**Background**

Harbour, dam and fish-farm operators inspect under water from a boat with a crew. An integrator wants to offer them a hexacopter that flies out from the shore, lands on the water, lets out a tethered underwater vehicle and brings it home. Each craft is fitted to one customer's site, so the gear under its belly must be easy to reach and change.

**Goals**

- Carry the integrator's vehicle: 383 x 331 x 143 mm, 5 kg in air, about neutral in water, with an M12 x 1.5 thread on top over its centre of gravity.
- Let it swim 12 m away on its 4 mm tether, and haul that length in within 90 s.
- Hold the vehicle for flight without electric power.
- Fly for 15 minutes with it, at a hover draw of 2.1 kW, from 44.4 V packs that suit the integrator's chargers.
- Weigh 21 kg at take-off.
- Float upright with the vehicle away, and also stand on land with it aboard.
- Let the belly gear be taken off on site without tools.

**Constraints**

- Turning rotors stay within a 2.6 m circle. Made ready for the road, the craft fits a load bay 1.9 m wide, under a shelf that leaves 760 mm.
- Sea water, spray and sun; electronics protected to IP55.
- Landing on water: 115 N upward on any one part that keeps the craft afloat.
- Lifting by hand at one point on top: 235 N.
- Ten craft a year. It is a premium product: reliability at sea comes before cost, but ten a year won't pay for costly moulds.
- The maker is a small machine-building workshop. It lays no carbon or glass cloth, and assembles by hand.

# The design

**What the brief asks of the structure**

My estimate of the finished craft, still to be weighed, is 24.0 kg with the vehicle, plus 0.9 kg of cables. I therefore size for 24.9 kg, or 244 N, and not for the 21 kg asked. Hover needs 244 / 6 = 41 N a rotor. Afloat, the vehicle bears itself and 19.9 kg remain.

**Rotors, arms and floats**

1. **Rotors.** Six 813 mm folding propellers stand on an 826 mm radius, so the tips pass 13 mm apart and sweep 2,465 mm. Propellers of 762 mm would do with arms 51 mm shorter, but draw 2.32 x 813 / 762 = 2.48 kW. Direct-drive motors give 77 N each, 1.9 times hover in all. If full thrust comes at 2,900 rpm, hover comes at about 2,110 rpm, and 387 W / 221 rad/s = 1.8 N m at most, against 2.8 rated.

2. **Flotation.** Two pontoons of 154 mm diameter would each be about 620 mm long for 11.5 litres, and would need cross-struts past the vehicle. Six floats hang from arms that exist anyway. Each displaces 3.8 litres up to its shoulder, 22.9 in all. At 19.9 kg they sink to 86 % of their 206 mm, which leaves 25 mm between still water and the hull's fins.

3. **Arms.** Each is a 30 x 1 mm aluminium tube. Landing is the worst case: 115 N x 555 mm, from the float to the root's outer face, is 64 N m. Full thrust adds 77 N x 665 mm = 51 N m. Over 639 mm³ that is 180 MPa, against a yield of about 240.

4. **Load path.** Each tube sits in two clamp rings, 91 mm apart, on a root block between two aluminium plates. A shell that carried the arms would need laid cloth or thick walls. Here 0.7 mm of elastic sealant round each arm socket keeps the hull out of the load path, so its walls can be 2 mm, and 1.5 on the wings.

**Holding and releasing the vehicle**

5. **Cage.** A single floor hinged at one side would hang at least 331 mm below its hinge when open, and pull the craft to that side. Two halves, hinged 144 mm apart above the vehicle, share the work and serve as landing feet. At 60 degrees open, the rubber pads stand 93 mm clear of the vehicle on each side.

6. **Cage drive.** Each half has a 150 N linear servo with 42 mm of stroke, which takes about 3 s. Through the link it gives 9.9 N m shut, 5.7 N m open and at least 5.1 N m on the way. A half of under 1 kg, with its centre 0.2 m out, needs 2 N m. The lead screw locks itself and holds 500 N, or 33 N m when shut. On land the feet, 25 mm outside the hinges, pry with only 122 N x 0.025 m = 3 N m a half.

**Tether without kinks**

7. **Winch at the tail.** Between the hull's fins and the cage's deck there are 67 mm, and the drum is 90 across. Raising the hull by the missing 23 mm would break the 760 mm limit. So the drum hangs behind the tail, and the tether runs forward over a sheave and down at the centre. As the tether ties the winch to the cage, the two must come off together: four thumb screws with nylon patches hold the winch, where plain screws would ask for a key. The cage's four need such patches too, against vibration; the model lacks them yet.

8. **Drum.** It takes 23 turns a layer, in three layers on a 56 mm core. On the top layer, (49 + 6) N x 38 mm = 2.1 N m, against 2.4 rated. Friction comes on top, but the vehicle docks afloat. The motor's worm is the brake. Twelve metres are 57 turns, or 62 s at 55 rpm.

9. **Slack.** A floating vehicle doesn't pull its tether tight. A driven roller with a slip clutch keeps 0.06 N m / 10 mm = 6 N on the drum, and a servo lays the turns. The sheave bends the tether at 40 mm, ten diameters.

10. **Docking.** A hollow probe on the vehicle's thread seats in a bell-mouthed acetal guide, where an inductive sensor sees it. The pilot turns the vehicle into line before the cage shuts.

**Dry electronics and cables**

11. **Power.** Two bought 44.4 V, 8 Ah packs in parallel give 710 Wh. Two of 22.2 V in series would hold as much, but the brief asks for 44.4 V packs. An ideal diode for each, in the main switch, keeps the fuller pack from charging the other. Six speed controllers sit on a finned aluminium belly hatch, which passes their heat to the rotor wash.

12. **Leads.** Phase leads run inside the arms and enter through potted plugs. Four sealed sockets feed the cage, and a fifth, at the hull's rear, feeds the winch. A slip ring passes the tether's data to a modem on the cage's deck. All that the cover carries unplugs at one connector.

**Making ten a year**

- Hull, cover, cradles and brackets: sintered nylon, which needs no mould. The hull is split into pieces that fit the printer and are bonded along laps.
- Plates and ribs: laser-cut 6061-T6, flat, 2 to 3 mm. The winch's cheeks are phenolic laminate.
- Roots, clamps and motor mounts: milled from one side where possible. Posts, sockets and hubs are turned.
- Drum, sheave, guide and hinge sleeves: turned acetal, which runs wet without grease.
- Floats: rotationally moulded HDPE. Sixty a year justify one simple mould.
- Bought: motors, propellers, servos, gearmotors, bearings, packs, electronics and seals.

**Order of assembly and service**

1. Bed the posts in the hull's floor; add lower plate, root blocks and upper plate.
2. Bond nose, tail, deck and wings; test for leaks.
3. Fit sockets, then the arms with motors and floats; pin and clamp them.
4. Fix the winch with its acoustic receiver by its thumb screws and plug it in, then screw on the camera.
5. Fit the loaded belly hatch.
6. Build the cage round the vehicle and push it onto the four posts' pins; lock it with thumb screws.
7. Load avionics and packs through the top, close the cover, and fit the propellers last.

Everything from step 5 on comes out the same way. The winch comes off with the cage.

**Check against the brief**

- Vehicle of 5 kg and its size: met.
- Tether of 12 m: met; hauled in within 90 s: met, 62 s.
- Held without power: met, by self-locking screws. Even 49 N outward at a pad make only 49 N x 0.23 m = 11 N m, against 33.
- Packs of 44.4 V: met. Match with the integrator's chargers: missed until he names their plug and charging current.
- Take-off mass of 21 kg: missed, about 24.9 kg estimated. Aluminium and nylon are the price of a shop without laminating.
- Hover draw of 2.1 kW: missed. 244^1.5 / √(2 x 1.2 x 3.11) = 1.39 kW ideal; at 60 % efficiency, 2.32 kW.
- Fifteen minutes: to be tested. It takes 580 of 710 Wh, a thin reserve. The flight controller lands the craft when 15 % of the charge is left: 107 Wh, or less than 3 minutes of hover. Trials may raise that limit, but above 18 % the fifteen minutes are missed and the packs must grow.
- Floating upright: to be tested in waves, with 25 mm under the hull. If one float fills, the other five bear 19.1 kg of 19.9, so the floats need a foam filling.
- Standing on land: met on level ground. The feet's rubber shoes span only 224 mm across, and a float touches down at about 14 degrees of tilt.
- Rotor circle of 2.6 m: met, 2.47 m. Load bay of 1.9 m: met with the blades folded inward, 1.80 m over the lead loops. Height of 760 mm: met, 756 mm.
- IP55: to be tested.
- Sea water and sun: not shown. Floats and bare nylon need UV-stable grades, which the model doesn't name, and aluminium under stainless screws a salt-spray test.
- Landing load: met in the arm tube; the root's M3 screws, with 115 N m / 38 mm = 3.0 kN a plate, are to be worked out; float and collar are to be tested. A 1.5 mm wall is thin for rotational moulding, so every float is weighed and leak-tested.
- Lifting at 235 N: missed. The handle pulls through bonded joints and four M4 screws, and the loaded craft weighs 244 N.
- Belly gear off without tools: met for cage and winch, which eight thumb screws and five plugs free together. Missed for the camera under the nose: its cable runs through a gland, which a sealed socket must replace.
- Ten a year: met by the choice of processes. Cost: not costed.

One more point is open: the drum's first layer bends the tether at 7.5 diameters, the guide's mouth at 3.5 when the vehicle pulls aside, and the level wind's eye at about 1. A 76 mm core would give ten, but its third layer would ask 55 N x 48 mm = 2.6 N m, above the gearmotor's rated 2.4. The tether's maker must name its least radius, and these parts must follow it.

**What to do next**

The model that follows doesn't have the first point yet; all three points hold up its release.

1. Work out how the handle's pull can reach the upper plate in metal, at some weight: it has to pass the cover's seal and two packs that stand 3 mm apart. Then load-test it at 1.5 x 244 = 366 N. Until then, two people lift the craft by opposite arms, close to the hull.
2. Ask the integrator which plug and charging current his chargers have.
3. Ask him whether 24.9 kg and 2.32 kW will do, as I see no cheap way to 21 kg.

design.py (build123d, millimetres) builds the pieces and their assembly, and ends with product, the parts list, where each made piece names the folder of its shop programs. Its other words: bodies: what moves as one, the first standing still; joins: how the copies of a body hold; joints: a tree, each at 0 in the pose drawn; after: joints that move first; holds_by: the pair that keeps a setting, or hand, or load; stops: copies that meet at the end of a range; loops: pins that close a linkage; couples: gears, screws, belts and cables; springs: their two ends; cables: drawn only; order: each copy with the way it comes from, and how far; show: about six seconds of the product at work; digs: goes into the ground; yearly: how many are made in a year; spec: the ratings, loads, sizes and flows of such a product; drives: what moves each axis; balances: it walks, flies, swims or balances. Part 1 of 4:

FILE: design.py
"""Air-and-water hexacopter: it lands on six floats and lets a tethered underwater vehicle (ROV) out of a belly cage."""
import math
from functools import cache

from build123d import *


# ---- screws; every metal thread takes thread locker, but those of the thumb screws and lock nuts
CLEAR = {3: 3.4, 4: 4.5, 5: 5.5}
PITCH = {3: 0.5, 4: 0.7, 5: 0.8, 12: 1.5}
PILOT = 2.3  # for 2.9 tapping screws
GLAND_HOLE = 12.4  # M12 x 1.5 cable gland
SHEET = 3  # plates, ribs and cheeks

# ---- arms: x runs out along the arm, z = 0 on its axis
ARM_ANGLES = [30 + 60 * k for k in range(6)]
ARM_Z, MOTOR_R, FLOAT_R, ROOT_R = 480, 826, 716, 254
ARM_D, ARM_WALL = 30, 1
ARM_LEAD_IN, ARM_PIN_SINK = (0.5, 1.5), 4  # both ends of the tube and the pin's holes pass O-rings
MOUNT_L, MOUNT_W, MOUNT_TOP, MOUNT_BOTTOM, MOUNT_EAR = 54, 36, 23, -18, 26
MOUNT_SLIT, MOUNT_PINCH_X, MOUNT_PINCH_Y, MOUNT_PINCH_SEAT, MOUNT_PINCH_THREAD = 1.5, 22, 21.5, -5, 12
ARM_END = MOTOR_R + MOUNT_L / 2
MOUNT_NOTCH, MOUNT_PINCH_HEAD, MOUNT_WINDOW = 34, 6, 24  # two rings under a plate
MOTOR_PCD, MOTOR_SEAT = 36, 18  # the motor's foot: four M4 on 36
MOTOR_D, BELL_Z0, BELL_SEAM_Z, BELL_Z1, PROP_Z = 90, 30, 57, 66, 76
PROP_D, PROP_PCD, HUB_H = 813, 23, 18  # the propeller's hub: four M3 on 23
BLADE = [(17, 20, 9, 0), (40, 22, 9, 0), (62, 27, 8, 14), (95, 46, 6, 24), (150, 60, 5.5, 19), (214, 57, 4.5, 14),
         (288, 46, 3.5, 11), (357, 32, 2.5, 9), (393, 20, 1.8, 8), (PROP_D / 2, 7, 1, 8)]  # radius, chord, thickness, angle
AEROFOIL = [(-0.5, 0.06), (-0.2, 0.38), (0.15, 0.55), (0.42, 0.36), (0.5, 0), (0.42, -0.3), (0.15, -0.42), (-0.2, -0.3), (-0.5, -0.06)]  # in chords and thicknesses
PROP_ANGLE = 72
SOCKET_D, SOCKET_L, SOCKET_BORE = 34, 76, 30.2
SPIGOT_D, SPIGOT_L, FLANGE_D, FLANGE_T = 36, 14, 44, 6
SOCKET_BED = 0.7  # elastic sealant round the spigot, which cures with the arm in place, so that the frame bears the arm and not the shell
SEAL_X, SEAL_GROOVE_D, SEAL_GROOVE_W = 1, 33.2, 2.8  # for an O-ring 30 x 2
END_PLUG_L, END_PLUG_RIM, PLUG_SEAL_Z, PLUG_GROOVE_D = 10, 2, -7, 24.8  # for an O-ring 24 x 2
POTTING = (22, 5)  # seals the leads in the plug
SOCKET_SLIT, SOCKET_SLIT_START = 2, 14
COLLAR_X, COLLAR_R = (20, 62), 20
CLAMP_T, SLIT, PINCH, EAR_W, EAR_SCREW, EAR_TOP, CORNER_R = 12, 2.5, 4, 16, 4, 8.5, 3  # all slit clamps; screw and top from the ring
LEAD_D, LEAD_R, LEAD_ANGLES = 3, 8, (60, 180, 300)  # phase leads in the tube

# ---- floats
FLOAT_D, FLOAT_Z, FLOAT_H = 154, 378, 206  # FLOAT_Z is the shoulder
FLOAT_WALL = 1.5
SHOULDER_R, HEEL_R, NUB_D, NUB_H = 17, 8, 44, 10
WAIST_D, BULB_D, BULB_TOP = 48, 62, 57
FLOAT_CLAMP_R, FLOAT_FOOT, FLOAT_FOOT_SCREW = 18.5, 20, 14
POST_XY, POST_D, POST_L = 25, 6, 60
RING_D, RING_BORE, RING_T = 84, 50.4, 3.5
FLOAT_PLATE_Z = ARM_Z - FLOAT_FOOT - SHEET
RING_H = FLOAT_PLATE_Z - POST_L - FLOAT_Z
STRAP_W, STRAP_T, STRAP_LAP, BAND_RISE, LINE_ARM = 20, 1.2, 62, 16, 4

WALL, LAP, LIP = 2, 7, 4
WING_WALL = 1.5  # the wings are curved both ways and carry no arm
SPINE_X, SPINE_Y, SPINE_Z0, SPINE_Z1 = 263, 55, 392, 567
BROW_R, CHIN_R, SPINE_EDGE_R = 34, 110, 13
TOWER_X, TOWER_Y, SUMP_Z, DECK_Z, TOWER_R, SUMP_R = 113, 93, 386, 594, 11, 8
BELLY, BELLY_FULL, BLEND = (170, 200, 78), 2.8, 6  # half sizes; 2 would be an ellipsoid
CONE_TIP, CONE_SLOPE, CONE_BOW = 22.5, 0.43, 0.0008
WING_SKEW = 40  # the wing lies across the printer's room
FLOOR_Z = SUMP_Z + WALL
STRIP_W, STRIP_T, STRIP_TOP, STRIP_KNEE_R, STRIP_WRAP = 60, 1, 592, 2, 38
HATCH = (204, 146)
GASKET_W, GASKET_T, GASKET_ROOM, GASKET_GAP = 5, 5, 3.4, 1  # closed-cell foam in a rebate, squeezed by 32 %
WELL, WELL_LID = (184, 106), (212, 135, 2)  # the belly hatch, which cools the speed controllers and carries both boards
FIN_H, FIN_T, FIN_PITCH, FIN_COUNT, FIN_X = 9, 1.2, 8, 12, (14, 98)  # two banks in the rotors' wash: the controllers' 70 W warm the hatch by about 35 K
WELL_SCREWS = [(x, y) for x in (-80, 0, 80) for y in (-63, 63)] + [(-102, 0), (102, 0)]
KNOBS = [(x, y) for x in (-100, 100) for y in (-84, 84)]
KNOB_HOLE = 4.8  # ISO 273 coarse for M4, as cover and deck are both printed
LID_Z, LID_T = DECK_Z + GASKET_GAP, 4
HUMP_Z, HUMP_FOOT, HUMP_CROWN, HUMP_Y, HUMP_ROUND = 685, (-96, 102), (-72, 42), (76, 60), (52, 66, 14)
CREST_W, CREST_T, MAST_X, MAST, MAST_Z = 60, 1.6, -56, (88, 62), 756
HANDLE = [(-30, 690), (-30, 751), (24, 751), (102, 612), (60, 612)]
HANDLE_EYE, HANDLE_W = [(-9, 694), (-9, 735), (15, 735), (38, 694)], 26
LAMP_X, LAMP_Z, LAMP = -90, 572, (23, 38, 7)
BUTTON_X, BUTTON_Z, BUTTON_HOLE = 204, 536, 16.4  # a 16 mm panel button
VENTS, TAIL_VENT = [(220, -37), (220, 37)], (-220, 37)
MAST_LAMP, MAST_LAMP_Z, MAST_BACK = (22, 30, 3), 626, MAST_X - MAST[0] / 2
WINCH_OUTLET = (70.5, 566)  # (y, z) of the winch's socket in the deck's rear wall
NOSE_GLAND_X, OUTLET_X, OUTLETS = 140, 0, {"modem": -33, "dock": -11, "right servo": 11, "left servo": 33}  # sockets for the cage
OUTLET_IN, OUTLET_DROP, OUTLET_REACH = 13, 16, 20
ACCESS_D, ACCESS_Z, ACCESS_L = 8, 424, 6  # plugged holes under the wings, for the driver of each arm's outer clamp screw

# ---- inside the hull
BLOCK_R, BLOCK, BLOCK_SCREW_Y = (65, 156), (46, 36), 19  # each arm's root: two slit rings on a web
BLOCK_RING, BLOCK_WEB, ARM_STOP, ARM_STOP_D = 10, 2, 2, 27
ARM_START = BLOCK_R[0] - BLOCK_RING / 2
BLOCK_START, BLOCK_END = ARM_START - ARM_STOP, BLOCK_R[1] + BLOCK_RING / 2
SLIT_SIDES = (1, 1, -1) * 2  # each ring's slit lies to that side of its arm, where a wing is under the screw
LOWER_T, UPPER_T, CLINCH_HOLE = 2.5, 2, 4.2
LOWER_Z, UPPER_Z = ARM_Z - BLOCK[1] / 2 - LOWER_T, ARM_Z + BLOCK[1] / 2
PLATE_FLAT, PLATE_TIP, PLATE_SPOKE, PLATE_HUB_R, PLATE_RIM = 153, 163, 49, 72, 8
LEAD_SLOT_R, PILOT_WELL_R = 47.5, 50
SECTORS = [a - 30 for a in ARM_ANGLES]
ESC, ESC_X, ESC_Y, ESC_SCREW_X = (64, 31, 20), 47, 32, 24
ESC_AT = [(1, 1), (-1, 0), (-1, 1), (-1, -1), (1, 0), (1, -1)]  # row and place on the belly hatch, arm by arm
PACK, PACK_X, PACK_Y = (180, 65, 76), 2, 34
PACK_SOCKET_X, PACK_SOCKET, PACK_PLUG, PLUG_RISE, PLUG_POLE_Y, PLUG_PIN = -29, (20, 42, 27), (32, 38, 18), 16.5, 9, (10, 14)  # QS10, on each pack's top
LOOP_W, LOOP_RISE = 15, 22
TRAY_Z, TRAY_T, TRAY_SCREWS, PACK_STRAP_X = UPPER_Z + UPPER_T + 7, 2.5, [(x, y) for x in (-66, 66) for y in (-60, 60)], (-48, 48)
PACK_Z = TRAY_Z + TRAY_T
PILOT_BOX, DAMPER_T = (68, 45, 31), 5  # the flight controller, in the middle of the frame
MODULE_X, MODULE_FLANGE, MODULE_SCREW_Y, SWITCH_BOX, CONVERTER_BOX = 100, (12, 2), 16, (65, 64, 28), (56, 44, 20)  # screwed down inside the hatch's edge
FEED_Y, DUCT = (8, 22, 36), (128, 34)  # three main leads a pole, and the looms' way through the plates
PILLAR_D, PILLAR_L, BOARD_X, BOARD_HOLES = 5, 25, 47, (73, 96)
BOARD_Z = SUMP_Z + PILLAR_L
POWER_X, POWER_BOARD = -BOARD_X, (81, 104, 2)
POWER_OUTLETS = [(26, 33), (6, 33), (-14, 33), (-14, -33), (6, -33), (26, -33)]  # XT60, one for each arm
POWER_INLET_X, STUD_H, POWER_BRANCH = -32, 10.5, (34, 11)
LOGIC_X, LOGIC_BOARD = BOARD_X, (81, 104, 1.6)  # the mechanism board
LOGIC_PLUGS = {"right servo": (-24, -26), "left servo": (-24, 0), "winch": (-32, 30), "supply": (30, -28), "pilot": (32, -11),
               "dock": (32, 4), "level wind": (32, 21), "lamps": (32, 36), "leak": (0, -45)}
LEAK_AT, LEAK_BOX = (86, 0), (10, 24, 5)  # on the belly hatch, the hull's lowest face
SHELF_Z, SHELF_X, SHELF, SHELF_SCREWS = 622, -8, (128, 124, 2), [(x, y) for x in (-56, 40) for y in (-57, 57)]
LTE_AT, LTE_BOX, RADIO_AT, RADIO_BOX, AERIAL_Z = (-12, -16), (80, 55, 20), (0, 32), (40, 25, 12), 696
COVER_PLUG_X, COVER_PLUG = 40, (16, 36, 12)  # under the shelf: one plug for all that the cover carries

# ---- rails and cage; (y, z) of the left half
RAIL, RAIL_D, RAIL_WALL, RAIL_L, RAIL_RING_R, RAIL_CLAMP_X, HANGER_X = (77, 360), 20, 1, 256, 14, 94, 60
FRAME_POST_D, FRAME_FLANGE, FRAME_PIN, RELEASE_Z, RELEASE_COLLAR = 10, (16, 2), (8, 13), 379, 20  # the cage comes off these pins by four thumb screws
HINGE, MID, LOW = (72, 302), (175, 238), (248, 116)
KNEE, STRUT_TOP = (154, 92), (192, 212)
CRADLE, FOOT, HEEL, CLAW_W = (97, 62), (97, 12), (208, 32), 16  # the feet stand nearly under the hinges, so the craft's weight hardly pries the cage open
SOLE_L, SHOE = 38, (30, 9, 12)
CRADLE_X, CRADLE_SPAN, CRADLE_HUB, CRADLE_STAY_D, PAD, PAD_D, PAD_PEG = 3, 244, (23, 20), 9, (66, 72), 18, 10  # four rubber balls hold the ROV's tapered ends
TUBE_D, TUBE_WALL, TUBE_L, PLUG_L = 18, 0.8, 444, 12
RIB_W, RIB_WEB, STRUT_W, INNER_RIB_X = 30, 7, 10, 127
EDGE_BREAK = 0.3  # on both faces of the end ribs, which hands and the tether meet
SLEEVE_D, SLEEVE_SHOULDER_D, HINGE_RING_R = 22, 24, 15
SLEEVE_L = INNER_RIB_X - 0.3 - (HANGER_X - CLAMP_T / 2)
STAGE_Z, STAGE, LEDGE_Y, LEDGE_T = 305, (260, 104), 45, 10  # the plate between the hinges
STAGE_TOP = STAGE_Z + SHEET
CAGE_OPEN = 60
GUIDE_X, GUIDE_Z, GUIDE_D, GUIDE_L, GUIDE_BLOCK_Y, GUIDE_BLOCK = 96, 324, 12, 232, 36, (16, 28)
GUIDE_WALL = 2
SERVO_OFF, SERVO_Z, SERVO_BOX, SERVO_ROD_D, SERVO_SCREW_Y = 19, 333, (20, 84, 36), 9, 30
SLIDER_L, SLIDER_U, SLIDER_Z, LINK_Z = 24, (-26, 9), (315, 343), 336
LINK_L, LINK_T, LINK_W, LINK_EYE_D, LINK_BORE, LUG = 120, 6, 8, 14, 8, (187, 250)
LUG_R, LUG_T = 13, 10
ANCHOR, ANCHOR_D, ANCHOR_L, ANCHOR_STUD, SPRING_D, SPRING_WIRE = (96, 273), 6, 13, 10, 9, 1.2
SPRING_X, SPRING_L, SPRING_FREE, SPRING_COILS = TUBE_L / 2 + SHEET + 7, 2 * ANCHOR[0] - ANCHOR_D, 165, 120


def swung(point, angle):
    """A point of the left half with the cage open by that angle."""
    v = (Vector(point) - Vector(HINGE)).rotate(Axis.Z, angle) + Vector(HINGE)
    return v.X, v.Y


def slider_y(angle):
    y, z = swung(LUG, angle)
    return y - math.sqrt(LINK_L**2 - (z - LINK_Z) ** 2)


SLIDER_Y = slider_y(0)
STROKE = SLIDER_Y - slider_y(CAGE_OPEN)

# ---- tether, winch, acoustic receiver, camera; (x, z)
TETHER_D, TETHER_L = 4, 12000  # what is paid out, of 13 m: 0.45 m is reeved, and three dead turns stay on the drum
SHEAVE_PITCH_R = 10 * TETHER_D
SHEAVE_D, SHEAVE_W, SHEAVE_Z, SHEAVE_FORK_Y, FORK_W, SHEAVE_SCREWS = 2 * SHEAVE_PITCH_R + 6, 10, 324, 5.5, 20, (-92, 29)
SHEAVE_BORE, SHEAVE_GROOVE, SHEAVE_ROOT_D = 6.1, 5, 2 * SHEAVE_PITCH_R - TETHER_D
SHEAVE_SLOT_X, SHEAVE_SLOT_W, SHEAVE_SLOT_R, SHEAVE_SLOT_Z = (-83, 2.5), 13, 3.5, 291  # the sheave dips through the cage's deck and the fairlead's head
RUN_RISE, NIP_BACK = 7, 49  # the tether's straight run rises from the level wind's eye to the sheave, and is nipped this far before it
ROLLER_D, ROLLER_W, ROLLER_HUB_D, ROLLER_NIP, FEED_MOTOR, FEED_SHAFT_D = 20, 4.4, 10, 0.8, (20, 44), 4  # it presses the tether up into the backing roller and keeps 6 N on the drum
BACKING_D, BACKING_ROOT_D, BACKING_PIN_D, BACKING_BORE = 14, 12, 4, 4.1
BACKING_PIN_SEAT, FEED_SHAFT_BORE = BACKING_PIN_D - 0.1, FEED_SHAFT_D + 0.1  # reamed through the fork in one jig, which sets the nip
HOOD_T, FUNNEL_L, FUNNEL_D, FEED_DUCT_D = 4, 16, TETHER_D + 1, TETHER_D + 2
FORK_WINDOW_D, FORK_WINDOW_R, FORK_WINDOW_ANGLES = 22, 26, (25, 90, 155)
FAIRLEAD_D, FAIRLEAD_L, FAIRLEAD_BORE = 20, 42, 11
FAIRLEAD_FLANGE, FAIRLEAD_SCREW_R, FAIRLEAD_RIM, BELL_MOUTH = (48, 3), 20, (34, 5), 3 * TETHER_D
PROBE_D, PROBE_NOSE_D, PROBE_BORE, PROBE_SEAT_D, PROBE_STUD, PROBE_TIP_Z = 10, 10, 5, 20, 11, 283  # it seats in the bell mouth, and so sets the docked ROV's place
BOOT_SEAT_D, BOOT_SEAT_L, PROBE_MOUTH = 8, 12, 0.5  # the boot's seat in the probe's nose, and the radius at its mouth
BOOT_D, BOOT_TIP_D, BOOT_BORE, BOOT_L = BOOT_SEAT_D - 0.1, 5, TETHER_D + 0.2, 20  # its taper spreads the tether's bend when the ROV pulls aside
DOCK_Z, DOCK_SENSOR = PROBE_TIP_Z - 4, (8, 32)  # the seated probe's nose covers its whole face
MODEM_AT, MODEM_BOX = (-5, -33), (70, 34, 36)
CHEEK_BOLTS, CHEEK_HOLES = [(-222, 424), (-186, 413)], [(-223, 397), (-279, 347)]
CHEEK = [(-170, 421), (-236, 436), (-310, 380), (-341, 335), (-353, 270), (-353, 208), (-261, 208), (-261, 270), (-240, 342), (-170, 404)]
DRUM_AT, DRUM_CORE_D, DRUM_D, DRUM_L, DRUM_FLANGE_T, DRUM_BORE = (-306, 304), 56, 90, 99, 3, 28
DRUM_LIP = 4  # the rims run 1.5 from the cheeks, so that no turn can drop behind them
DRUM_SET_Z, DRUM_KEY_HOLE, DRUM_ENTRY, DRUM_ENTRY_D = 34, 4.2, (10, -33), 8
DRUM_PIN_Z, DRUM_PIN, DRUM_POTTING_L, SLIP_RING_OUT = -12, (5, 40), 14, 6
COIL_D = DRUM_CORE_D + 6 * TETHER_D
LEVEL_X, LEVEL_Z, LEVEL_ARM, LEVEL_ARM_T, LEVEL_EYE = -276, 360, 70, 5, (7, 2.5)  # the level wind: a servo swings an eye across the drum, 4 mm a turn
LEVEL_BOX, LEVEL_OFF, LEVEL_TAB, LEVEL_HORN, LEVEL_BAR = (40, 20, 37), 10, (56, 9, 2.5), (20, 4, 7), 8  # a standard servo
LEVEL_SWING = round(math.degrees(math.asin((DRUM_L / 2 - DRUM_FLANGE_T - TETHER_D / 2) / LEVEL_ARM)), 1)
BEARING, SHAFT_D = (20, 32, 7), 8  # 6804; the gearmotor's D shaft
DRUM_SEAT, HUB_D, HUB_L = BEARING[1] - 0.1, DRUM_BORE - 0.1, 14
STUB_D, STUB_PCD, STUB_BORE, STUB_SHOULDER_D = 50, 40, 12.5, 23
STUB_JOURNAL_D = BEARING[0] - 0.04  # the outer rings turn and are pressed into the drum; the inner rings stand still and slide on by hand
RECEIVER_X, RECEIVER_Z, RECEIVER_BOX, RECEIVER_SCREW_X, RECEIVER_SCREW_Z, HYDROPHONES = -307, 196, (80, 110, 32), 26, 218, (52, 76)
CAMERA_PAD_X, CAMERA_PAD_Z, CAMERA_FRAME, KNUCKLES, CAMERA_TILT = (182, 204), 388, (247, 297, 381, 411), [(307, 390), (327, 353)], 26
CAMERA_BOX, KNUCKLE_D, KNUCKLE_T, FINGER_L, BRACKET_T = (36, 76, 62), 16, 6, 18, 8

# ---- the ROV, 383 x 331 x 143: x, half width, half height of its body
ROV_Z, ROV_TOP, TOW_X = 112, 193, 18  # it hangs from a point over its centre of gravity
ROV = [(-165, 30, 16), (-120, 72, 40), (-50, 110, 57), (30, 125, 62), (100, 112, 56), (150, 78, 43), (170, 46, 31)]
ROV_HALF, DUCT_D, TOW_Z, PINGER_AT = (191.5, 165.5), 74, 208, (110, 196)

UP, DOWN = (0, 0, 1), (0, 0, -1)
ON_FLOOR = (Align.CENTER, Align.CENTER, Align.MIN)
HANGING = (Align.CENTER, Align.CENTER, Align.MAX)
BOTH = (-1, 1)


def at(point, way=UP):
    """The place at that point whose z runs along way."""
    return Plane(origin=point, z_dir=way).location


def polar(r, angle):
    return r * math.cos(math.radians(angle)), r * math.sin(math.radians(angle))


def square(pcd):
    return [polar(pcd / 2, 45 + 90 * k) for k in range(4)]


def corners(w, h, x=0):
    return [(x + a * w / 2, b * h / 2) for a in BOTH for b in BOTH]


def rod(start, way, d, length, mode=Mode.ADD):
    with Locations(at(start, way)):
        Cylinder(d / 2, length, align=ON_FLOOR, mode=mode)


def bore(start, way, d, depth):
    rod(start, way, d, depth, Mode.SUBTRACT)


def bar(a, b, width, mode=Mode.ADD):
    """A round-ended strip from a to b in the open sketch."""
    run = Vector(b) - Vector(a)
    with Locations((Vector(a) + Vector(b)) / 2):
        SlotCenterToCenter(run.length, width, rotation=math.degrees(math.atan2(run.Y, run.X)), mode=mode)


def on_run(along, above=0):
    """(x, z) of a point beside the tether's straight run, from where that meets the sheave."""
    v = Vector(along, SHEAVE_PITCH_R + above).rotate(Axis.Z, RUN_RISE)
    return v.X - SHEAVE_PITCH_R, v.Y + SHEAVE_Z


def inside_corners(sketch):
    face = sketch.face()
    filled = lambda v: sum(face.is_inside(Vector(v) + Vector(polar(0.2, 7 + 15 * k))) for k in range(24))
    return [v for v in face.outer_wire().vertices() if filled(v) > 13]


def turned(profile):
    """A solid of revolution about z through (radius, z) points."""
    with BuildPart() as p:
        with BuildSketch(Plane.XZ):
            Polygon(*profile, align=None)
        revolve()
    return p.part


def tube(d, wall, length):
    with BuildPart() as p:
        with BuildSketch():
            Circle(d / 2)
            Circle(d / 2 - wall, mode=Mode.SUBTRACT)
        extrude(amount=length)
    return p.part


def dowel(d, length):
    r = d / 2
    return turned([(0, 0), (r - 0.5, 0), (r, 0.5), (r, length - 0.5), (r - 0.5, length), (0, length)])


def case(size, r=3):
    with BuildPart() as p:
        with BuildSketch():
            RectangleRounded(size[0], size[1], r)
        extrude(amount=size[2])
        chamfer(p.edges().group_by(Axis.Z)[-1], 1)
    return p.part


# ======== the hull's skin; inset is how far a surface lies under the outside
@cache
def spine(inset):
    with BuildPart() as p:
        with BuildSketch(Plane.XZ) as s:
            with Locations((0, (SPINE_Z0 + SPINE_Z1) / 2)):
                Rectangle(2 * (SPINE_X - inset), SPINE_Z1 - SPINE_Z0 - 2 * inset)
            fillet(s.vertices().group_by(Axis.Y)[0], CHIN_R - inset)
            fillet(s.vertices().group_by(Axis.Y)[-1], BROW_R - inset)
        extrude(amount=SPINE_Y - inset, both=True)
        fillet(p.faces().filter_by(Axis.Y).edges(), SPINE_EDGE_R - inset)
    return p.part


@cache
def tower(inset):
    with BuildPart() as p:
        with BuildSketch(Plane.XY.offset(SUMP_Z + inset)):
            RectangleRounded(2 * (TOWER_X - inset), 2 * (TOWER_Y - inset), TOWER_R - inset)
        extrude(amount=DECK_Z - SUMP_Z - 2 * inset)
        fillet(p.edges().group_by(Axis.Z)[0], SUMP_R - inset)
    return p.part


def off_belly(x, y, z):
    """How far a point lies outside the belly, which blends into a cone at each arm."""
    size = sum(abs(v / half) ** BELLY_FULL for v, half in zip((x, y, z), BELLY)) ** (1 / BELLY_FULL)
    to_belly = (size - 1) / math.hypot(*(abs(v / half / size) ** (BELLY_FULL - 1) / half for v, half in zip((x, y, z), BELLY)))
    along, across = polar(math.hypot(x, y), math.degrees(math.atan2(y, x)) % 60 - 30)
    back = min(ROOT_R - along, 130)
    to_cone = (math.hypot(across, z) - (CONE_TIP + CONE_SLOPE * back - CONE_BOW * back**2)) / math.hypot(1, CONE_SLOPE)
    near = max(1 - abs(to_belly - to_cone) / (4 * BLEND), 0)
    return min(to_belly, to_cone) - near**3 * BLEND * 2 / 3


def belly_point(bearing, rise, inset):
    flat, up = polar(1, rise)
    way, inner, outer = (*polar(flat, bearing), up), 30, ROOT_R + 45
    while outer - inner > 0.001:
        r = (inner + outer) / 2
        inner, outer = (r, outer) if off_belly(*(r * w for w in way)) + inset < 0 else (inner, r)
    return Vector(way) * inner + Vector(0, 0, ARM_Z)


@cache
def belly(inset):
    """A loft through rings."""
    steps = (0, 1.5, 3, 4.5, 6.5, 9, 12, 15.5, 19.5, 24.5)
    bearings = sorted({(a + side * s) % 360 for a in ARM_ANGLES for side in BOTH for s in (*steps, 30)})
    rises = sorted({side * s for side in BOTH for s in (*steps, 30, 36, 43, 51)})
    rings = [[belly_point(b, rise, inset) for b in bearings] for rise in rises]
    ends = [[Vector(*polar(42, b), ARM_Z + side * (BELLY[2] - inset)) for b in bearings] for side in BOTH]
    return Solid.make_loft([Wire([Edge.make_spline(ring, periodic=True, parameters=list(range(len(ring) + 1)))]) for ring in (ends[0], *rings, ends[1])])


@cache
def hump(inset):
    low, rise = LID_Z - 10, HUMP_Z - LID_Z
    flank = lambda foot, crown, side: [(foot + (crown - foot) * (z - LID_Z) / rise - side * inset * math.hypot(1, (crown - foot) / rise), z) for z in (low, HUMP_Z - inset)]
    with BuildPart() as p:
        with BuildSketch(Plane.XZ) as s:
            Polygon(*flank(HUMP_FOOT[1], HUMP_CROWN[1], 1), *flank(HUMP_FOOT[0], HUMP_CROWN[0], -1)[::-1], align=None)
            fillet(s.vertices().group_by(Axis.Y)[-1].sort_by(Axis.X)[0], HUMP_ROUND[0] - inset)
            fillet(s.vertices().group_by(Axis.Y)[-1].sort_by(Axis.X)[-1], HUMP_ROUND[1] - inset)
        extrude(amount=TOWER_Y, both=True)
        with BuildSketch(Plane.YZ):
            Polygon(*flank(*HUMP_Y, 1), *flank(-HUMP_Y[0], -HUMP_Y[1], -1)[::-1], align=None)
        extrude(amount=SPINE_X, both=True, mode=Mode.INTERSECT)
        cheeks = [f for f in p.faces().filter_by(GeomType.PLANE) if abs(f.normal_at().Y) > 0.9]
        fillet([e for f in cheeks for e in f.edges() if e.center().Z > low + 1], HUMP_ROUND[2] - inset)
    return p.part


@cache
def tower_shells():
    """Sump and deck: the box, opened toward nose, tail and wings, with a lap for the bond."""
    with BuildPart() as p:
        add(tower(0))
        for room in (tower(WALL), spine(WALL + LAP), belly(WALL + LAP)):
            add(room, mode=Mode.SUBTRACT)
    return p.solids().sort_by(Axis.Z)


@cache
def spine_shells():
    """Tail and nose."""
    with BuildPart() as p:
        add(spine(0))
        for room in (spine(WALL), tower(0), belly(WALL + LAP)):
            add(room, mode=Mode.SUBTRACT)
    return p.solids().sort_by(Axis.X)


# ======== hull
FRAME_POSTS = corners(2 * RAIL_CLAMP_X, 2 * RAIL[0])
BOARD_SCREWS = corners(*BOARD_HOLES, POWER_X) + corners(*BOARD_HOLES, LOGIC_X)
ESC_SCREWS = [(row * ESC_X + end * ESC_SCREW_X, place * ESC_Y) for row, place in ESC_AT for end in BOTH]
WELL_Z = SUMP_Z - WELL_LID[2]


def on_arm(k, r, across):
    return tuple(Vector(r, across).rotate(Axis.Z, ARM_ANGLES[k]))[:2]


# in each root block: two screws beside its web, the inner and the outer clamp screw, and the arm's pin
ROOT_SCREWS = [on_arm(k, r, -side * BLOCK_SCREW_Y) for k, side in enumerate(SLIT_SIDES) for r in BLOCK_R]
INNER_SCREWS, OUTER_SCREWS = ([on_arm(k, r, side * BLOCK_SCREW_Y) for k, side in enumerate(SLIT_SIDES)] for r in BLOCK_R)
ARM_PINS = [on_arm(k, BLOCK_R[0], 0) for k in range(6)]


def hatchway(size, z, inward, rebate):
    """An opening in the face at z."""
    for margin, depth, mode in ((GASKET_W + 2.5, rebate + 2.5, Mode.ADD), (GASKET_W + 0.5, rebate, Mode.SUBTRACT), (0, rebate + 2.5, Mode.SUBTRACT)):
        extrude(hatch_outline(size, margin, z), inward * depth, mode=mode)


def hatch_outline(size, margin, z=0):
    with BuildSketch(Plane.XY.offset(z), mode=Mode.PRIVATE) as s:
        RectangleRounded(size[0] + 2 * margin, size[1] + 2 * margin, 8 + margin)
    return s.sketch


def make_sump():
    with BuildPart() as p:
        add(tower_shells()[0])
        for x, y in WELL_SCREWS:  # blind, so that they pass no seal
            rod((x, y, SUMP_Z), UP, 8, 10)
        hatchway(WELL, SUMP_Z, 1, GASKET_ROOM)
        for x, y in WELL_SCREWS:
            bore((x, y, SUMP_Z), UP, 4, 8)  # for an M3 heat-set insert
        for x, y in FRAME_POSTS:
            bore((x, y, SUMP_Z), UP, FRAME_PIN[0] + 0.4, WALL)
    return p.part


@cache
def belly_hatch_outline():
    with BuildSketch() as s:
        RectangleRounded(WELL_LID[0], WELL_LID[1], 16)
    return s.sketch


def make_belly_hatch():
    with BuildPart() as p:
        with BuildSketch(Plane.XY.offset(WELL_Z)):
            add(belly_hatch_outline())
            with Locations(*WELL_SCREWS, *BOARD_SCREWS, *ESC_SCREWS):
                Circle(CLEAR[3] / 2, mode=Mode.SUBTRACT)
            with Locations(*[(OUTLET_X, y) for y in OUTLETS.values()]):
                Circle(GLAND_HOLE / 2, mode=Mode.SUBTRACT)
        extrude(amount=WELL_LID[2])
        with BuildSketch(Plane.XY.offset(WELL_Z)):
            with GridLocations(sum(FIN_X), FIN_PITCH, 2, FIN_COUNT):
                Rectangle(FIN_X[1] - FIN_X[0], FIN_T)
        extrude(amount=-FIN_H)
    return p.part


def make_deck():
    with BuildPart() as p:
        add(tower_shells()[-1])
        hatchway(HATCH, DECK_Z, -1, GASKET_ROOM - GASKET_GAP)
        for x, y in KNOBS:
            rod((x, y, DECK_Z), DOWN, 11, 13)
            bore((x, y, DECK_Z), DOWN, 5, 10.5)  # for an M4 heat-set insert
        for side in BOTH:
            bore((LAMP_X, side * TOWER_Y, LAMP_Z), (0, -side, 0), 6, WALL)
        bore((-TOWER_X, *WINCH_OUTLET), (1, 0, 0), GLAND_HOLE, WALL)
    return p.part


def make_nose():
    with BuildPart() as p:
        add(spine_shells()[-1])
        with BuildSketch(Plane.XY.offset(CAMERA_PAD_Z)):
            with Locations((sum(CAMERA_PAD_X) / 2, 0)):
                SlotCenterToCenter(CAMERA_PAD_X[1] - CAMERA_PAD_X[0], 14)
        extrude(amount=22)
        for x in CAMERA_PAD_X:
            bore((x, 0, CAMERA_PAD_Z), UP, 5, 10.5)  # for an M4 heat-set insert
        bore((BUTTON_X, -SPINE_Y, BUTTON_Z), (0, 1, 0), BUTTON_HOLE, WALL)
        bore((NOSE_GLAND_X, 0, SPINE_Z0), UP, GLAND_HOLE, WALL)
        for x, y in VENTS:
            bore((x, y, SPINE_Z1), DOWN, 6.4, WALL)
    return p.part


def make_tail():
    with BuildPart() as p:
        add(spine_shells()[0])
        for side in BOTH:
            for x, z in CHEEK_BOLTS:
                rod((x, side * SPINE_Y, z), (0, -side, 0), 14, 15)
                bore((x, side * SPINE_Y, z), (0, -side, 0), 6, 11)  # for an M5 heat-set insert
        bore((*TAIL_VENT, SPINE_Z1), DOWN, 6.4, WALL)
    return p.part


def make_wing():
    arms = ARM_ANGLES[:3]
    with BuildPart() as lip:  # it lies on the laps of nose, tail, sump and deck
        add(tower(-LIP))
        Box(2 * SPINE_X, 2 * (SPINE_Y + LIP), DECK_Z, align=ON_FLOOR)
        add(belly(WALL + LAP), mode=Mode.SUBTRACT)
    with BuildPart() as room:
        add(belly(WING_WALL))
        add(lip.part, mode=Mode.SUBTRACT)
        for a in arms:
            bore((*polar(ROOT_R - SPIGOT_L, a), ARM_Z), (*polar(1, a), 0), 70, 80)
    with BuildPart() as bosses:  # for the access plugs
        for x, y in OUTER_SCREWS[:3]:
            rod((x, y, ACCESS_Z + ACCESS_L), DOWN, ACCESS_D + 7, 20)
        add(belly(WING_WALL / 2), mode=Mode.INTERSECT)
    with BuildPart() as shell:
        add(belly(0))
        split(bisect_by=Plane.XZ.offset(-SPINE_Y), keep=Keep.BOTTOM)
        add(tower(0), mode=Mode.SUBTRACT)
        add(room.part, mode=Mode.SUBTRACT)
        for a in arms:
            bore((*polar(ROOT_R, a), ARM_Z), (*polar(1, a), 0), 70, 80)
            bore((*polar(ROOT_R, a), ARM_Z), (*polar(-1, a), 0), SPIGOT_D + 2 * SOCKET_BED, SPIGOT_L + 1)
        add(bosses.part)
        for x, y in OUTER_SCREWS[:3]:
            bore((x, y, ACCESS_Z), UP, ACCESS_D, ACCESS_L)
            bore((x, y, ACCESS_Z), DOWN, ACCESS_D + 3.5, 20)
    with BuildPart() as p:
        add(shell.part, rotation=(0, 0, -WING_SKEW))
    return p.part


def make_rubbing_strip():
    chin, brow = Vector(SPINE_X - CHIN_R, SPINE_Z0 + CHIN_R), Vector(SPINE_X - BROW_R, SPINE_Z1 - BROW_R)
    knee = Vector(TOWER_X, SPINE_Z1) + Vector(1, 1) * (STRIP_KNEE_R + STRIP_T)
    with BuildPart() as p:
        with BuildSketch(Plane.XZ):
            with BuildLine():
                ends = []
                for t in (0, STRIP_T):
                    foot = CenterArc(knee, STRIP_KNEE_R + STRIP_T - t, 180, 90)
                    over = CenterArc(brow, BROW_R + t, 0, 90)
                    under = CenterArc(chin, CHIN_R + t, -STRIP_WRAP, STRIP_WRAP)
                    Line((TOWER_X + t, STRIP_TOP), foot @ 0)
                    Line(foot @ 1, over @ 1)
                    Line(over @ 0, under @ 1)
                    ends.append(under @ 0)
                Line(*ends)
                Line((TOWER_X, STRIP_TOP), (TOWER_X + STRIP_T, STRIP_TOP))
            make_face()
        extrude(amount=STRIP_W / 2, both=True)
    return p.part


def gasket(size):
    with BuildPart() as p:
        extrude(hatch_outline(size, GASKET_W), GASKET_T)
        extrude(hatch_outline(size, 0), GASKET_T, mode=Mode.SUBTRACT)
    return p.part


def make_gasket():
    return gasket(HATCH)


def make_belly_gasket():
    return gasket(WELL)


def make_cover():
    with BuildPart() as p:
        add(hump(0))
        split(bisect_by=Plane.XY.offset(LID_Z))
        with BuildSketch(Plane.XY.offset(LID_Z)):
            RectangleRounded(2 * TOWER_X - 2, 2 * TOWER_Y - 2, TOWER_R - 1)
            with Locations((-23, 1 - TOWER_Y)):  # finger lip
                RectangleRounded(20, 9, 3)
        extrude(amount=LID_T)
        rod((MAST_X, 0, AERIAL_Z), DOWN, 34, 60)  # the aerial's pedestal
        add(hump(WALL), mode=Mode.SUBTRACT)
        bore((MAST_X, 0, AERIAL_Z), DOWN, 22, 60)
        bore((MAST_BACK, 0, MAST_LAMP_Z + 5), (1, 0, 0), 4, 20)  # for the status lamp's lead
        with BuildPart(mode=Mode.PRIVATE) as bosses:  # for the shelf
            for x, y in SHELF_SCREWS:
                rod((x, y, SHELF_Z + SHELF[2]), UP, 8, 60)
            add(hump(1), mode=Mode.INTERSECT)
        add(bosses.part)
        for x, y in SHELF_SCREWS:
            bore((x, y, SHELF_Z + SHELF[2]), UP, PILOT, 10)
        for x, y in KNOBS:  # these pads limit the gasket's squeeze
            rod((x, y, DECK_Z), UP, 9, GASKET_GAP)
            bore((x, y, DECK_Z), UP, KNOB_HOLE, GASKET_GAP + LID_T)
    return p.part


def make_crest():
    with BuildPart() as p:
        add(hump(-CREST_T))
        Box(2 * SPINE_X, CREST_W, MAST_Z, align=ON_FLOOR, mode=Mode.INTERSECT)
        with BuildPart(mode=Mode.PRIVATE) as handle:
            with BuildSketch(Plane.XZ) as s:
                Polygon(*HANDLE, align=None)
                fillet(s.vertices().group_by(Axis.Y)[-1].sort_by(Axis.X)[-1], 22)
                with BuildSketch(mode=Mode.SUBTRACT) as eye:
                    Polygon(*HANDLE_EYE[::-1], align=None)
                    fillet(eye.vertices(), 7)
            extrude(amount=HANDLE_W / 2, both=True)
            fillet(handle.faces().filter_by(Axis.Y).edges().filter_by(lambda e: e.center().Z > HANDLE[-1][1] + 1 and e.center().X > HANDLE[0][0] + 1), 6)
        add(handle.part)
        with BuildSketch(Plane.XY.offset(LID_Z)):
            with Locations((MAST_X, 0)):
                SlotOverall(*MAST)
        extrude(amount=MAST_Z - LID_Z)
        fillet(p.faces().sort_by(Axis.Z)[-1].edges(), 3)
        with BuildSketch(Plane.YZ.offset(MAST_BACK - 0.5)):  # the status lamp's pad
            with Locations((0, MAST_LAMP_Z)):
                RectangleRounded(MAST_LAMP[0] + 2, MAST_LAMP[1] + 2, 7)
        extrude(amount=5)
        bore((MAST_BACK - 0.5, 0, MAST_LAMP_Z + 5), (1, 0, 0), 4, 20)
        with BuildSketch(Plane.XY.offset(LID_Z)):
            with Locations((MAST_X, 0)):
                SlotOverall(MAST[0] - 2 * CREST_T, MAST[1] - 2 * CREST_T)
        extrude(amount=MAST_Z - LID_Z - WALL, mode=Mode.SUBTRACT)
        add(hump(0), mode=Mode.SUBTRACT)
        split(bisect_by=Plane.XY.offset(LID_Z + LID_T))
    return p.part


def make_shelf():
    with BuildPart() as p:
        with BuildSketch():
            with Locations((SHELF_X, 0)):
                RectangleRounded(SHELF[0], SHELF[1], 12)
            with Locations(*SHELF_SCREWS):
                Circle(CLEAR[3] / 2, mode=Mode.SUBTRACT)
            with Locations((COVER_PLUG_X - COVER_PLUG[0] / 2 + 3, 0)):  # over the socket's back
                RectangleRounded(8, COVER_PLUG[1] - 8, 2, mode=Mode.SUBTRACT)
        extrude(amount=SHELF[2])
    return p.part


# ======== centre frame
MODULE_SCREWS = corners(2 * MODULE_X - MODULE_FLANGE[0], 2 * MODULE_SCREW_Y)
LOWER_NUTS, UPPER_NUTS = ROOT_SCREWS + INNER_SCREWS + ARM_PINS, TRAY_SCREWS + MODULE_SCREWS


def centre_plate(slot_w, window_starts):
    """A hexagon of six slotted spokes, a hub and a rim."""
    half = lambda r: r * math.tan(math.radians(30)) - PLATE_SPOKE / 2 / math.cos(math.radians(30))
    end = PLATE_FLAT - PLATE_RIM
    with BuildSketch(mode=Mode.PRIVATE) as s:
        RegularPolygon(PLATE_FLAT, 6, major_radius=False, rotation=30)
        RegularPolygon(PLATE_TIP, 6, major_radius=False, mode=Mode.INTERSECT)
        for angle, start in zip(SECTORS, window_starts):
            with BuildSketch(mode=Mode.SUBTRACT) as window:
                Polygon((start, -half(start)), (end, -half(end)), (end, half(end)), (start, half(start)), align=None, rotation=angle)
                fillet(window.vertices(), 6)
        with PolarLocations(sum(BLOCK_R) / 2, 6, start_angle=ARM_ANGLES[0]):
            RectangleRounded(BLOCK_R[1] - BLOCK_R[0] - BLOCK_RING - 6, slot_w, 8, mode=Mode.SUBTRACT)
    return s.sketch


def make_lower_plate():
    with BuildPart() as p:
        with BuildSketch():
            add(centre_plate(22, [PLATE_HUB_R] * 6))
            with Locations(*FRAME_POSTS):
                Circle(12)
                Circle(CLEAR[5] / 2, mode=Mode.SUBTRACT)
            with Locations(*LOWER_NUTS):
                Circle(CLINCH_HOLE / 2, mode=Mode.SUBTRACT)
            with Locations(*OUTER_SCREWS):
                Circle(CLEAR[3] / 2, mode=Mode.SUBTRACT)
            with PolarLocations(LEAD_SLOT_R, 6, start_angle=ARM_ANGLES[0]):
                RectangleRounded(13, 24, 4, mode=Mode.SUBTRACT)
        extrude(amount=LOWER_T)
    return p.part


def make_upper_plate():
    with BuildPart() as p:
        with BuildSketch():
            add(centre_plate(28, [PLATE_HUB_R if a % 180 else MODULE_X + 2 for a in SECTORS]))
            Circle(PILOT_WELL_R, mode=Mode.SUBTRACT)
            with Locations(*TRAY_SCREWS):
                Circle(8)
            with Locations(*ROOT_SCREWS, *INNER_SCREWS, *ARM_PINS):
                Circle(CLEAR[3] / 2, mode=Mode.SUBTRACT)
            with Locations(*UPPER_NUTS, *OUTER_SCREWS):
                Circle(CLINCH_HOLE / 2, mode=Mode.SUBTRACT)
        extrude(amount=UPPER_T)
    return p.part


BLOCK_HOLES = [(side * BLOCK_SCREW_Y, r - BLOCK_START) for side in BOTH for r in BLOCK_R] + [(0, BLOCK_R[0] - BLOCK_START)]
BLOCK_L, BLOCK_NOTCH = BLOCK_END - BLOCK_START, (ARM_STOP + BLOCK_RING, BLOCK_END - BLOCK_START - BLOCK_RING)


def make_root_block():
    """The web takes the shear between the rings, so that the plates are only pulled and pushed; a lip stops the tube."""
    with BuildPart() as p:
        Box(*BLOCK, BLOCK_L, align=ON_FLOOR)
        bore((0, 0, 0), UP, ARM_STOP_D, ARM_STOP)
        bore((0, 0, ARM_STOP), UP, ARM_D, BLOCK_L)
        chamfer(p.edges().filter_by(GeomType.CIRCLE).sort_by(Axis.Z)[-1], 0.3)
        with Locations((BLOCK_WEB, 0, BLOCK_NOTCH[0])):
            Box(*BLOCK, BLOCK_NOTCH[1] - BLOCK_NOTCH[0], align=ON_FLOOR, mode=Mode.SUBTRACT)
        with Locations((BLOCK[0] / 2, 0, 0)):
            Box(BLOCK[0], SLIT, BLOCK_L, align=ON_FLOOR, mode=Mode.SUBTRACT)
        for x, z in BLOCK_HOLES:
            bore((x, -BLOCK[1] / 2, z), (0, 1, 0), CLEAR[3], BLOCK[1])
    return p.part


FRAME_POST_L, FRAME_POST_TAP, FRAME_POST_TOMMY, FRAME_PIN_END = LOWER_Z - FLOOR_Z, 12, 40, -WALL - FRAME_PIN[1]
FRAME_POST = [(FRAME_PIN[0] / 2 - 1, FRAME_PIN_END), (FRAME_PIN[0] / 2, FRAME_PIN_END + 1), (FRAME_PIN[0] / 2, 0), (FRAME_FLANGE[0] / 2, 0), (FRAME_FLANGE[0] / 2, FRAME_FLANGE[1]),
              (FRAME_POST_D / 2, FRAME_FLANGE[1]), (FRAME_POST_D / 2, FRAME_POST_L)]


def make_frame_post():
    """Its pin stands in a rail clamp, metal on metal; the hull's floor is only sealed to its flange."""
    with BuildPart() as p:
        add(turned([(0, FRAME_PIN_END), *FRAME_POST, (0, FRAME_POST_L)]))
        bore((0, 0, FRAME_POST_L), DOWN, 5, FRAME_POST_TAP)
        bore((0, 0, FRAME_POST_L), DOWN, 4.2, FRAME_POST_TAP + 3)
        for z in (FRAME_POST_TOMMY, RELEASE_Z - FLOOR_Z):  # for a tommy bar, and for the thumb screw
            bore((0, -FRAME_POST_D / 2, z), (0, 1, 0), 4, FRAME_POST_D)
    return p.part


PACKS_W, TRAY_FEET, TRAY_SEAT = 2 * PACK_Y + PACK[1], TRAY_Z - UPPER_Z - UPPER_T, -3


def make_battery_tray():
    length, width = PACK[0] + 1, PACKS_W + 3
    with BuildPart() as p:
        with BuildSketch():
            with Locations((PACK_X, 0)):
                RectangleRounded(length + 4, width + 4, 4)
        extrude(amount=12)
        with Locations((PACK_X, 0, TRAY_T)):
            Box(length, width, 12, align=ON_FLOOR, mode=Mode.SUBTRACT)
        with Locations((PACK_X, 0, TRAY_T - STRAP_T)):  # for the lifting loops
            Box(LOOP_W + 2, width, STRAP_T, align=ON_FLOOR, mode=Mode.SUBTRACT)
        with Locations(*[(x, side * (PACKS_W / 2 + 2.5), 0) for x in PACK_STRAP_X for side in BOTH]):
            Box(STRAP_W + 2, 5, 12, align=ON_FLOOR, mode=Mode.SUBTRACT)
        for x, y in TRAY_SCREWS:
            rod((x, y, 0), DOWN, 11, TRAY_FEET)
            bore((x, y, 0), DOWN, CLEAR[3], TRAY_FEET)
            bore((x, y, TRAY_SEAT), UP, 6.5, TRAY_T - TRAY_SEAT)
        with BuildSketch():
            with GridLocations(48, 50, 2, 2):
                RectangleRounded(22, 36, 6)
        extrude(amount=TRAY_T, mode=Mode.SUBTRACT)
    return p.part

def make_damper():
    with BuildPart() as p:
        with BuildSketch():
            RectangleRounded(PILOT_BOX[0] - 4, PILOT_BOX[1] - 4, 4)
        extrude(amount=DAMPER_T)
    return p.part


def bare_board(size, holes):
    with BuildPart() as p:
        with BuildSketch():
            Rectangle(size[0], size[1])
            with Locations(*corners(*holes)):
                Circle(3.2 / 2, mode=Mode.SUBTRACT)
        extrude(amount=size[2])
    return p.part


def make_power_board():
    return bare_board(POWER_BOARD, BOARD_HOLES)


def make_mechanism_board():
    return bare_board(LOGIC_BOARD, BOARD_HOLES)


# ======== arms
def ears(ring_r, angle=90):
    """The two ears of a slit clamp, in the open sketch."""
    with Locations(polar((ring_r + EAR_TOP) / 2, angle)):
        RectangleRounded(ring_r + EAR_TOP, EAR_W, 2, rotation=angle)


def pinch(ring_r, angle=90, hand=1):
    """Where the pinch screw's head bears, and the way that the screw goes in."""
    way = Vector(polar(hand, angle + 90))
    return Vector(*polar(ring_r + EAR_SCREW, angle), CLAMP_T / 2) - way * EAR_W / 2, way


def slit_and_pinch(d, ring_r, angle=90, hand=1):
    bore((0, 0, 0), UP, d, CLAMP_T)
    with Locations(polar((ring_r + EAR_TOP) / 2, angle)):
        Box(ring_r + EAR_TOP, SLIT, CLAMP_T, rotation=(0, 0, angle), align=ON_FLOOR, mode=Mode.SUBTRACT)
    bore(*pinch(ring_r, angle, hand), CLEAR[PINCH], EAR_W / 2)
    bore(*pinch(ring_r, angle, hand), PINCH, EAR_W)


def make_arm_tube():
    outer, inner, length, (rise, run) = ARM_D / 2, ARM_D / 2 - ARM_WALL, ARM_END - ARM_START, ARM_LEAD_IN
    with BuildPart() as p:
        add(turned([(inner, 0), (outer - rise, 0), (outer, run), (outer, length), (inner + rise, length), (inner, length - run)]))
        for side in BOTH:
            with Locations(at((0, side * outer, BLOCK_R[0] - ARM_START), (0, side, 0))):
                CounterSinkHole(CLEAR[3] / 2, ARM_PIN_SINK / 2, outer, 90)
    return p.part


SOCKET = [(SPIGOT_D / 2 - 0.5, -SPIGOT_L), (SPIGOT_D / 2, 0.5 - SPIGOT_L), (SPIGOT_D / 2, 0), (FLANGE_D / 2, 0), (FLANGE_D / 2, FLANGE_T - 1), (FLANGE_D / 2 - 1, FLANGE_T),
          (SOCKET_D / 2, FLANGE_T), (SOCKET_D / 2, SOCKET_L - 0.5), (SOCKET_D / 2 - 0.5, SOCKET_L)]


def make_arm_socket():
    r = SOCKET_BORE / 2
    with BuildPart() as p:
        add(turned([(r, -SPIGOT_L), *SOCKET, (r + 0.5, SOCKET_L), (r, SOCKET_L - 0.5)]))
        bore((0, 0, SEAL_X), UP, SEAL_GROOVE_D, SEAL_GROOVE_W)
        with BuildSketch(Plane.XZ):
            bar((0, SOCKET_SLIT_START), (0, SOCKET_L + 2), SOCKET_SLIT)
        extrude(amount=-SOCKET_D, mode=Mode.SUBTRACT)
    return p.part


@cache
def collar_outline():
    with BuildSketch() as s:
        Circle(COLLAR_R)
        ears(COLLAR_R)
        fillet(inside_corners(s), CORNER_R)
    return s.sketch


def make_arm_collar():
    with BuildPart() as p:
        extrude(collar_outline(), CLAMP_T)
        slit_and_pinch(SOCKET_D, COLLAR_R)
    return p.part


@cache
def mount_outline():
    half = MOUNT_W / 2
    with BuildSketch() as s:
        Polygon((-half, -8), (-8, MOUNT_BOTTOM), (8, MOUNT_BOTTOM), (MOUNT_EAR, MOUNT_PINCH_SEAT), (MOUNT_EAR, 13), (half, MOUNT_TOP), (-half, MOUNT_TOP), align=None)
        fillet(s.vertices(), 2)
    return s.sketch


def make_motor_mount():
    with BuildPart() as p:
        extrude(mount_outline(), MOUNT_L / 2, both=True)
        bore((0, 0, -MOUNT_L / 2), UP, ARM_D, MOUNT_L)
        with Locations((MOUNT_EAR / 2, 0, 0)):
            Box(MOUNT_EAR, MOUNT_SLIT, MOUNT_L, mode=Mode.SUBTRACT)
        with Locations((0, MOTOR_SEAT, 0)):
            Box(2 * MOUNT_EAR, MOTOR_SEAT - MOUNT_BOTTOM, MOUNT_NOTCH, align=(Align.CENTER, Align.MAX, Align.CENTER), mode=Mode.SUBTRACT)
        for x, z in square(MOTOR_PCD):
            bore((x, MOTOR_SEAT, z), (0, 1, 0), CLEAR[4], MOUNT_TOP - MOTOR_SEAT)
        bore((0, MOTOR_SEAT, 0), (0, 1, 0), MOUNT_WINDOW, MOUNT_TOP - MOTOR_SEAT)  # drains the motor's foot
        for side in BOTH:
            seat = (MOUNT_PINCH_Y, MOUNT_PINCH_SEAT, side * MOUNT_PINCH_X)
            bore(seat, (0, -1, 0), MOUNT_PINCH_HEAD, -MOUNT_BOTTOM)
            bore(seat, (0, 1, 0), CLEAR[3], -MOUNT_PINCH_SEAT)
            bore(seat, (0, 1, 0), 3, MOUNT_PINCH_THREAD - MOUNT_PINCH_SEAT)
            bore(seat, (0, 1, 0), 2.5, MOUNT_TOP - MOUNT_PINCH_SEAT)
    return p.part


END_PLUG_D = ARM_D - 2 * ARM_WALL - 0.3


def make_end_plug():  # turned, for a smooth groove, and bonded in behind its O-ring
    r, root, far = END_PLUG_D / 2, PLUG_GROOVE_D / 2, PLUG_SEAL_Z + SEAL_GROOVE_W
    with BuildPart() as p:
        add(turned([(0, -END_PLUG_L), (r - 0.6, -END_PLUG_L), (r, 0.6 - END_PLUG_L), (r, PLUG_SEAL_Z), (root, PLUG_SEAL_Z), (root, far), (r, far), (r, 0),
                    (ARM_D / 2, 0), (ARM_D / 2, END_PLUG_RIM), (0, END_PLUG_RIM)]))
        bore((0, 0, END_PLUG_RIM), DOWN, *POTTING)
        for a in LEAD_ANGLES:
            bore((*polar(LEAD_R, a), END_PLUG_RIM), DOWN, LEAD_D + 0.4, END_PLUG_L + END_PLUG_RIM)
    return p.part


def make_potting():
    with BuildPart() as p:
        rod((0, 0, END_PLUG_RIM), DOWN, POTTING[0] - 0.1, POTTING[1])
        for a in LEAD_ANGLES:
            bore((*polar(LEAD_R, a), END_PLUG_RIM), DOWN, LEAD_D, POTTING[1])
    return p.part


def make_motor_stator():
    with BuildPart() as p:
        add(turned([(9, MOUNT_TOP), (28, MOUNT_TOP), (28, 29), (22, 33), (14, 33), (14, 44), (30, 44), (30, 48), (14, 48), (14, 58), (6.05, 58), (6.05, 28), (9, 28)]))
        with BuildSketch(Plane.XY.offset(36)):  # 36 wound teeth
            Circle(31)
            Circle(28, mode=Mode.SUBTRACT)
            with PolarLocations(35, 36):
                Rectangle(10, 4.2)
        extrude(amount=20)
        for x, y in square(MOTOR_PCD):
            bore((x, y, MOUNT_TOP), UP, 4, 8.5)
    return p.part


def make_motor_rotor():
    r = MOTOR_D / 2
    with BuildPart() as p:
        add(turned([(0, 26), (8, 26), (8, 27.9), (6, 27.9), (6, 58.1), (10, 58.1), (10, 62), (r - 4, 59), (r - 4, BELL_Z0), (r - 1, BELL_Z0), (r, BELL_Z0 + 1),
                    (r, BELL_SEAM_Z - 0.6), (r - 0.6, BELL_SEAM_Z), (r, BELL_SEAM_Z + 0.6), (r, BELL_Z1 - 4), (r - 3, BELL_Z1 - 1), (16, BELL_Z1), (16, PROP_Z), (0, PROP_Z)]))
        with BuildSketch(Plane.XY.offset(BELL_Z1)):
            with PolarLocations(29, 10):
                SlotOverall(17, 8)
        extrude(amount=-8, mode=Mode.SUBTRACT)
        for x, y in square(PROP_PCD):
            bore((x, y, PROP_Z), DOWN, 3, 9)
    return p.part


def propeller(hand):
    """Two carbon blades between the plates of a folding hub; hand 1 turns anticlockwise, seen from above."""
    sections = []
    for r, chord, thick, angle in BLADE:
        place = Pos(r, 0, HUB_H / 2) * Rot(hand * angle, 0, 0)
        foil = [(place * Pos(0, hand * u * chord, v * thick)).position for u, v in AEROFOIL]
        sections.append(Wire([Edge.make_spline(foil, parameters=list(range(len(foil)))), Edge.make_line(foil[-1], foil[0])]))
    blade = Solid.make_loft(sections)
    with BuildPart() as p:
        for z in (0, HUB_H - 3):
            with BuildSketch(Plane.XY.offset(z)):
                SlotOverall(76, 32)
            extrude(amount=3)
        Cylinder(15, HUB_H, align=ON_FLOOR)
        with PolarLocations(0, 2):
            add(blade)
        for side in BOTH:
            rod((side * 28, 0, -2), UP, 9, HUB_H + 4)
        for x, y in square(PROP_PCD):
            bore((x, y, 0), UP, 3.2, HUB_H)
    return p.part


def make_propeller_ccw():
    return propeller(1)


def make_propeller_cw():
    return propeller(-1)


# ======== floats
@cache
def float_clamp_outline():
    with BuildSketch() as s:
        Circle(FLOAT_CLAMP_R)
        ears(FLOAT_CLAMP_R)
        Rectangle(2 * FLOAT_CLAMP_R, FLOAT_FOOT, align=(Align.CENTER, Align.MAX))
        fillet(s.vertices().group_by(Axis.Y)[0], 1.5)
        fillet(inside_corners(s), CORNER_R)
    return s.sketch


def make_float_clamp():
    with BuildPart() as p:
        extrude(float_clamp_outline(), CLAMP_T)
        slit_and_pinch(ARM_D, FLOAT_CLAMP_R)
        for side in BOTH:
            bore((side * FLOAT_FOOT_SCREW, -FLOAT_FOOT, CLAMP_T / 2), (0, 1, 0), 4, 8.2)
            bore((side * FLOAT_FOOT_SCREW, -FLOAT_FOOT, CLAMP_T / 2), (0, 1, 0), 3.3, 10)
    return p.part


POSTS = corners(2 * POST_XY, 2 * POST_XY)


def make_float_plate():
    with BuildPart() as p:
        with BuildSketch():
            RectangleRounded(2 * POST_XY + 14, 2 * POST_XY + 14, 7)
            with Locations(*[(side * (POST_XY + 12), 0) for side in BOTH]):
                Circle(19, mode=Mode.SUBTRACT)
            with Locations(*POSTS):
                Circle(CLEAR[3] / 2, mode=Mode.SUBTRACT)
            with Locations(*[(0, side * FLOAT_FOOT_SCREW) for side in BOTH]):
                Circle(CLEAR[4] / 2, mode=Mode.SUBTRACT)
        extrude(amount=SHEET)
    return p.part


def make_half_collar():
    """Two of them close round the float's waist: the lower ring bears on the shoulder, the upper one carries the bulb."""
    with BuildPart() as p:
        for z in (0, RING_H - RING_T):
            with BuildSketch(Plane.XY.offset(z)):
                Circle(RING_D / 2)
                Circle(RING_BORE / 2, mode=Mode.SUBTRACT)
            extrude(amount=RING_T)
        split(bisect_by=Plane.YZ.offset(0.2))
        for x, y in POSTS[2:]:
            rod((x, y, 0), UP, 7, RING_H)
            rod((x, y, 0), UP, 9, 5)
            bore((x, y, 0), UP, CLEAR[3], RING_H)
            bore((x, y, 0), UP, 6.2, 2)
    return p.part


BULB_Z = RING_H + 0.6


@cache
def float_body(inset):
    r, waist, bulb, nub = (d / 2 - inset for d in (FLOAT_D, WAIST_D, BULB_D, NUB_D))
    base, top = inset - FLOAT_H, BULB_TOP - inset
    bends = [((nub, base - NUB_H), 6 - inset), ((nub, base), 3 + inset), ((r, base), HEEL_R - inset), ((r, -inset), SHOULDER_R - inset), ((waist, -inset), 1 + inset),
             ((waist, BULB_Z + inset), 1 + inset), ((bulb, BULB_Z + inset), 4 - inset), ((bulb, top), 28 - inset)]
    with BuildPart() as p:
        with BuildSketch(Plane.XZ) as s:
            Polygon((0, base - NUB_H), *[point for point, _ in bends], (0, top), align=None)
            for point, radius in bends:
                fillet(s.vertices().sort_by_distance(point)[0], radius)
        revolve()
    return p.part


def make_float():
    with BuildPart() as p:
        add(float_body(0))
        add(float_body(FLOAT_WALL), mode=Mode.SUBTRACT)
    return p.part


def make_float_strap():
    pulleys = [(BULB_D / 2 - 28, BULB_TOP - 28, 28), (FLOAT_D / 2 - SHOULDER_R, -SHOULDER_R, SHOULDER_R),
               (FLOAT_D / 2 - HEEL_R, HEEL_R - FLOAT_H, HEEL_R), (NUB_D / 2 - 6, 6 - FLOAT_H - NUB_H, 6)]
    pulleys += [(-y, z, r) for y, z, r in pulleys[::-1]]
    with BuildPart() as p:
        for grow, mode in ((STRAP_T, Mode.ADD), (0, Mode.SUBTRACT)):
            with BuildSketch(Plane.YZ):
                with BuildLine():
                    runs = []
                    for (y0, z0, r0), (y1, z1, r1) in zip(pulleys, pulleys[1:] + pulleys[:1]):
                        run = Vector(y1 - y0, z1 - z0)
                        out = run.normalized().rotate(Axis.Z, math.degrees(math.acos((r0 - r1) / run.length)))
                        runs.append(Line(Vector(y0, z0) + out * (r0 + grow), Vector(y1, z1) + out * (r1 + grow)))
                    for before, after in zip(runs, runs[1:] + runs[:1]):
                        TangentArc(before @ 1, after @ 0, tangent=before % 1)
                make_face()
            extrude(amount=STRAP_W / 2, both=True, mode=mode)
        with Locations((0, FLOAT_D / 2 + 1.5 * STRAP_T, -SHOULDER_R)):  # its end, laid back on the hooks
            Box(STRAP_W, STRAP_T, STRAP_LAP, align=HANGING)
    return p.part
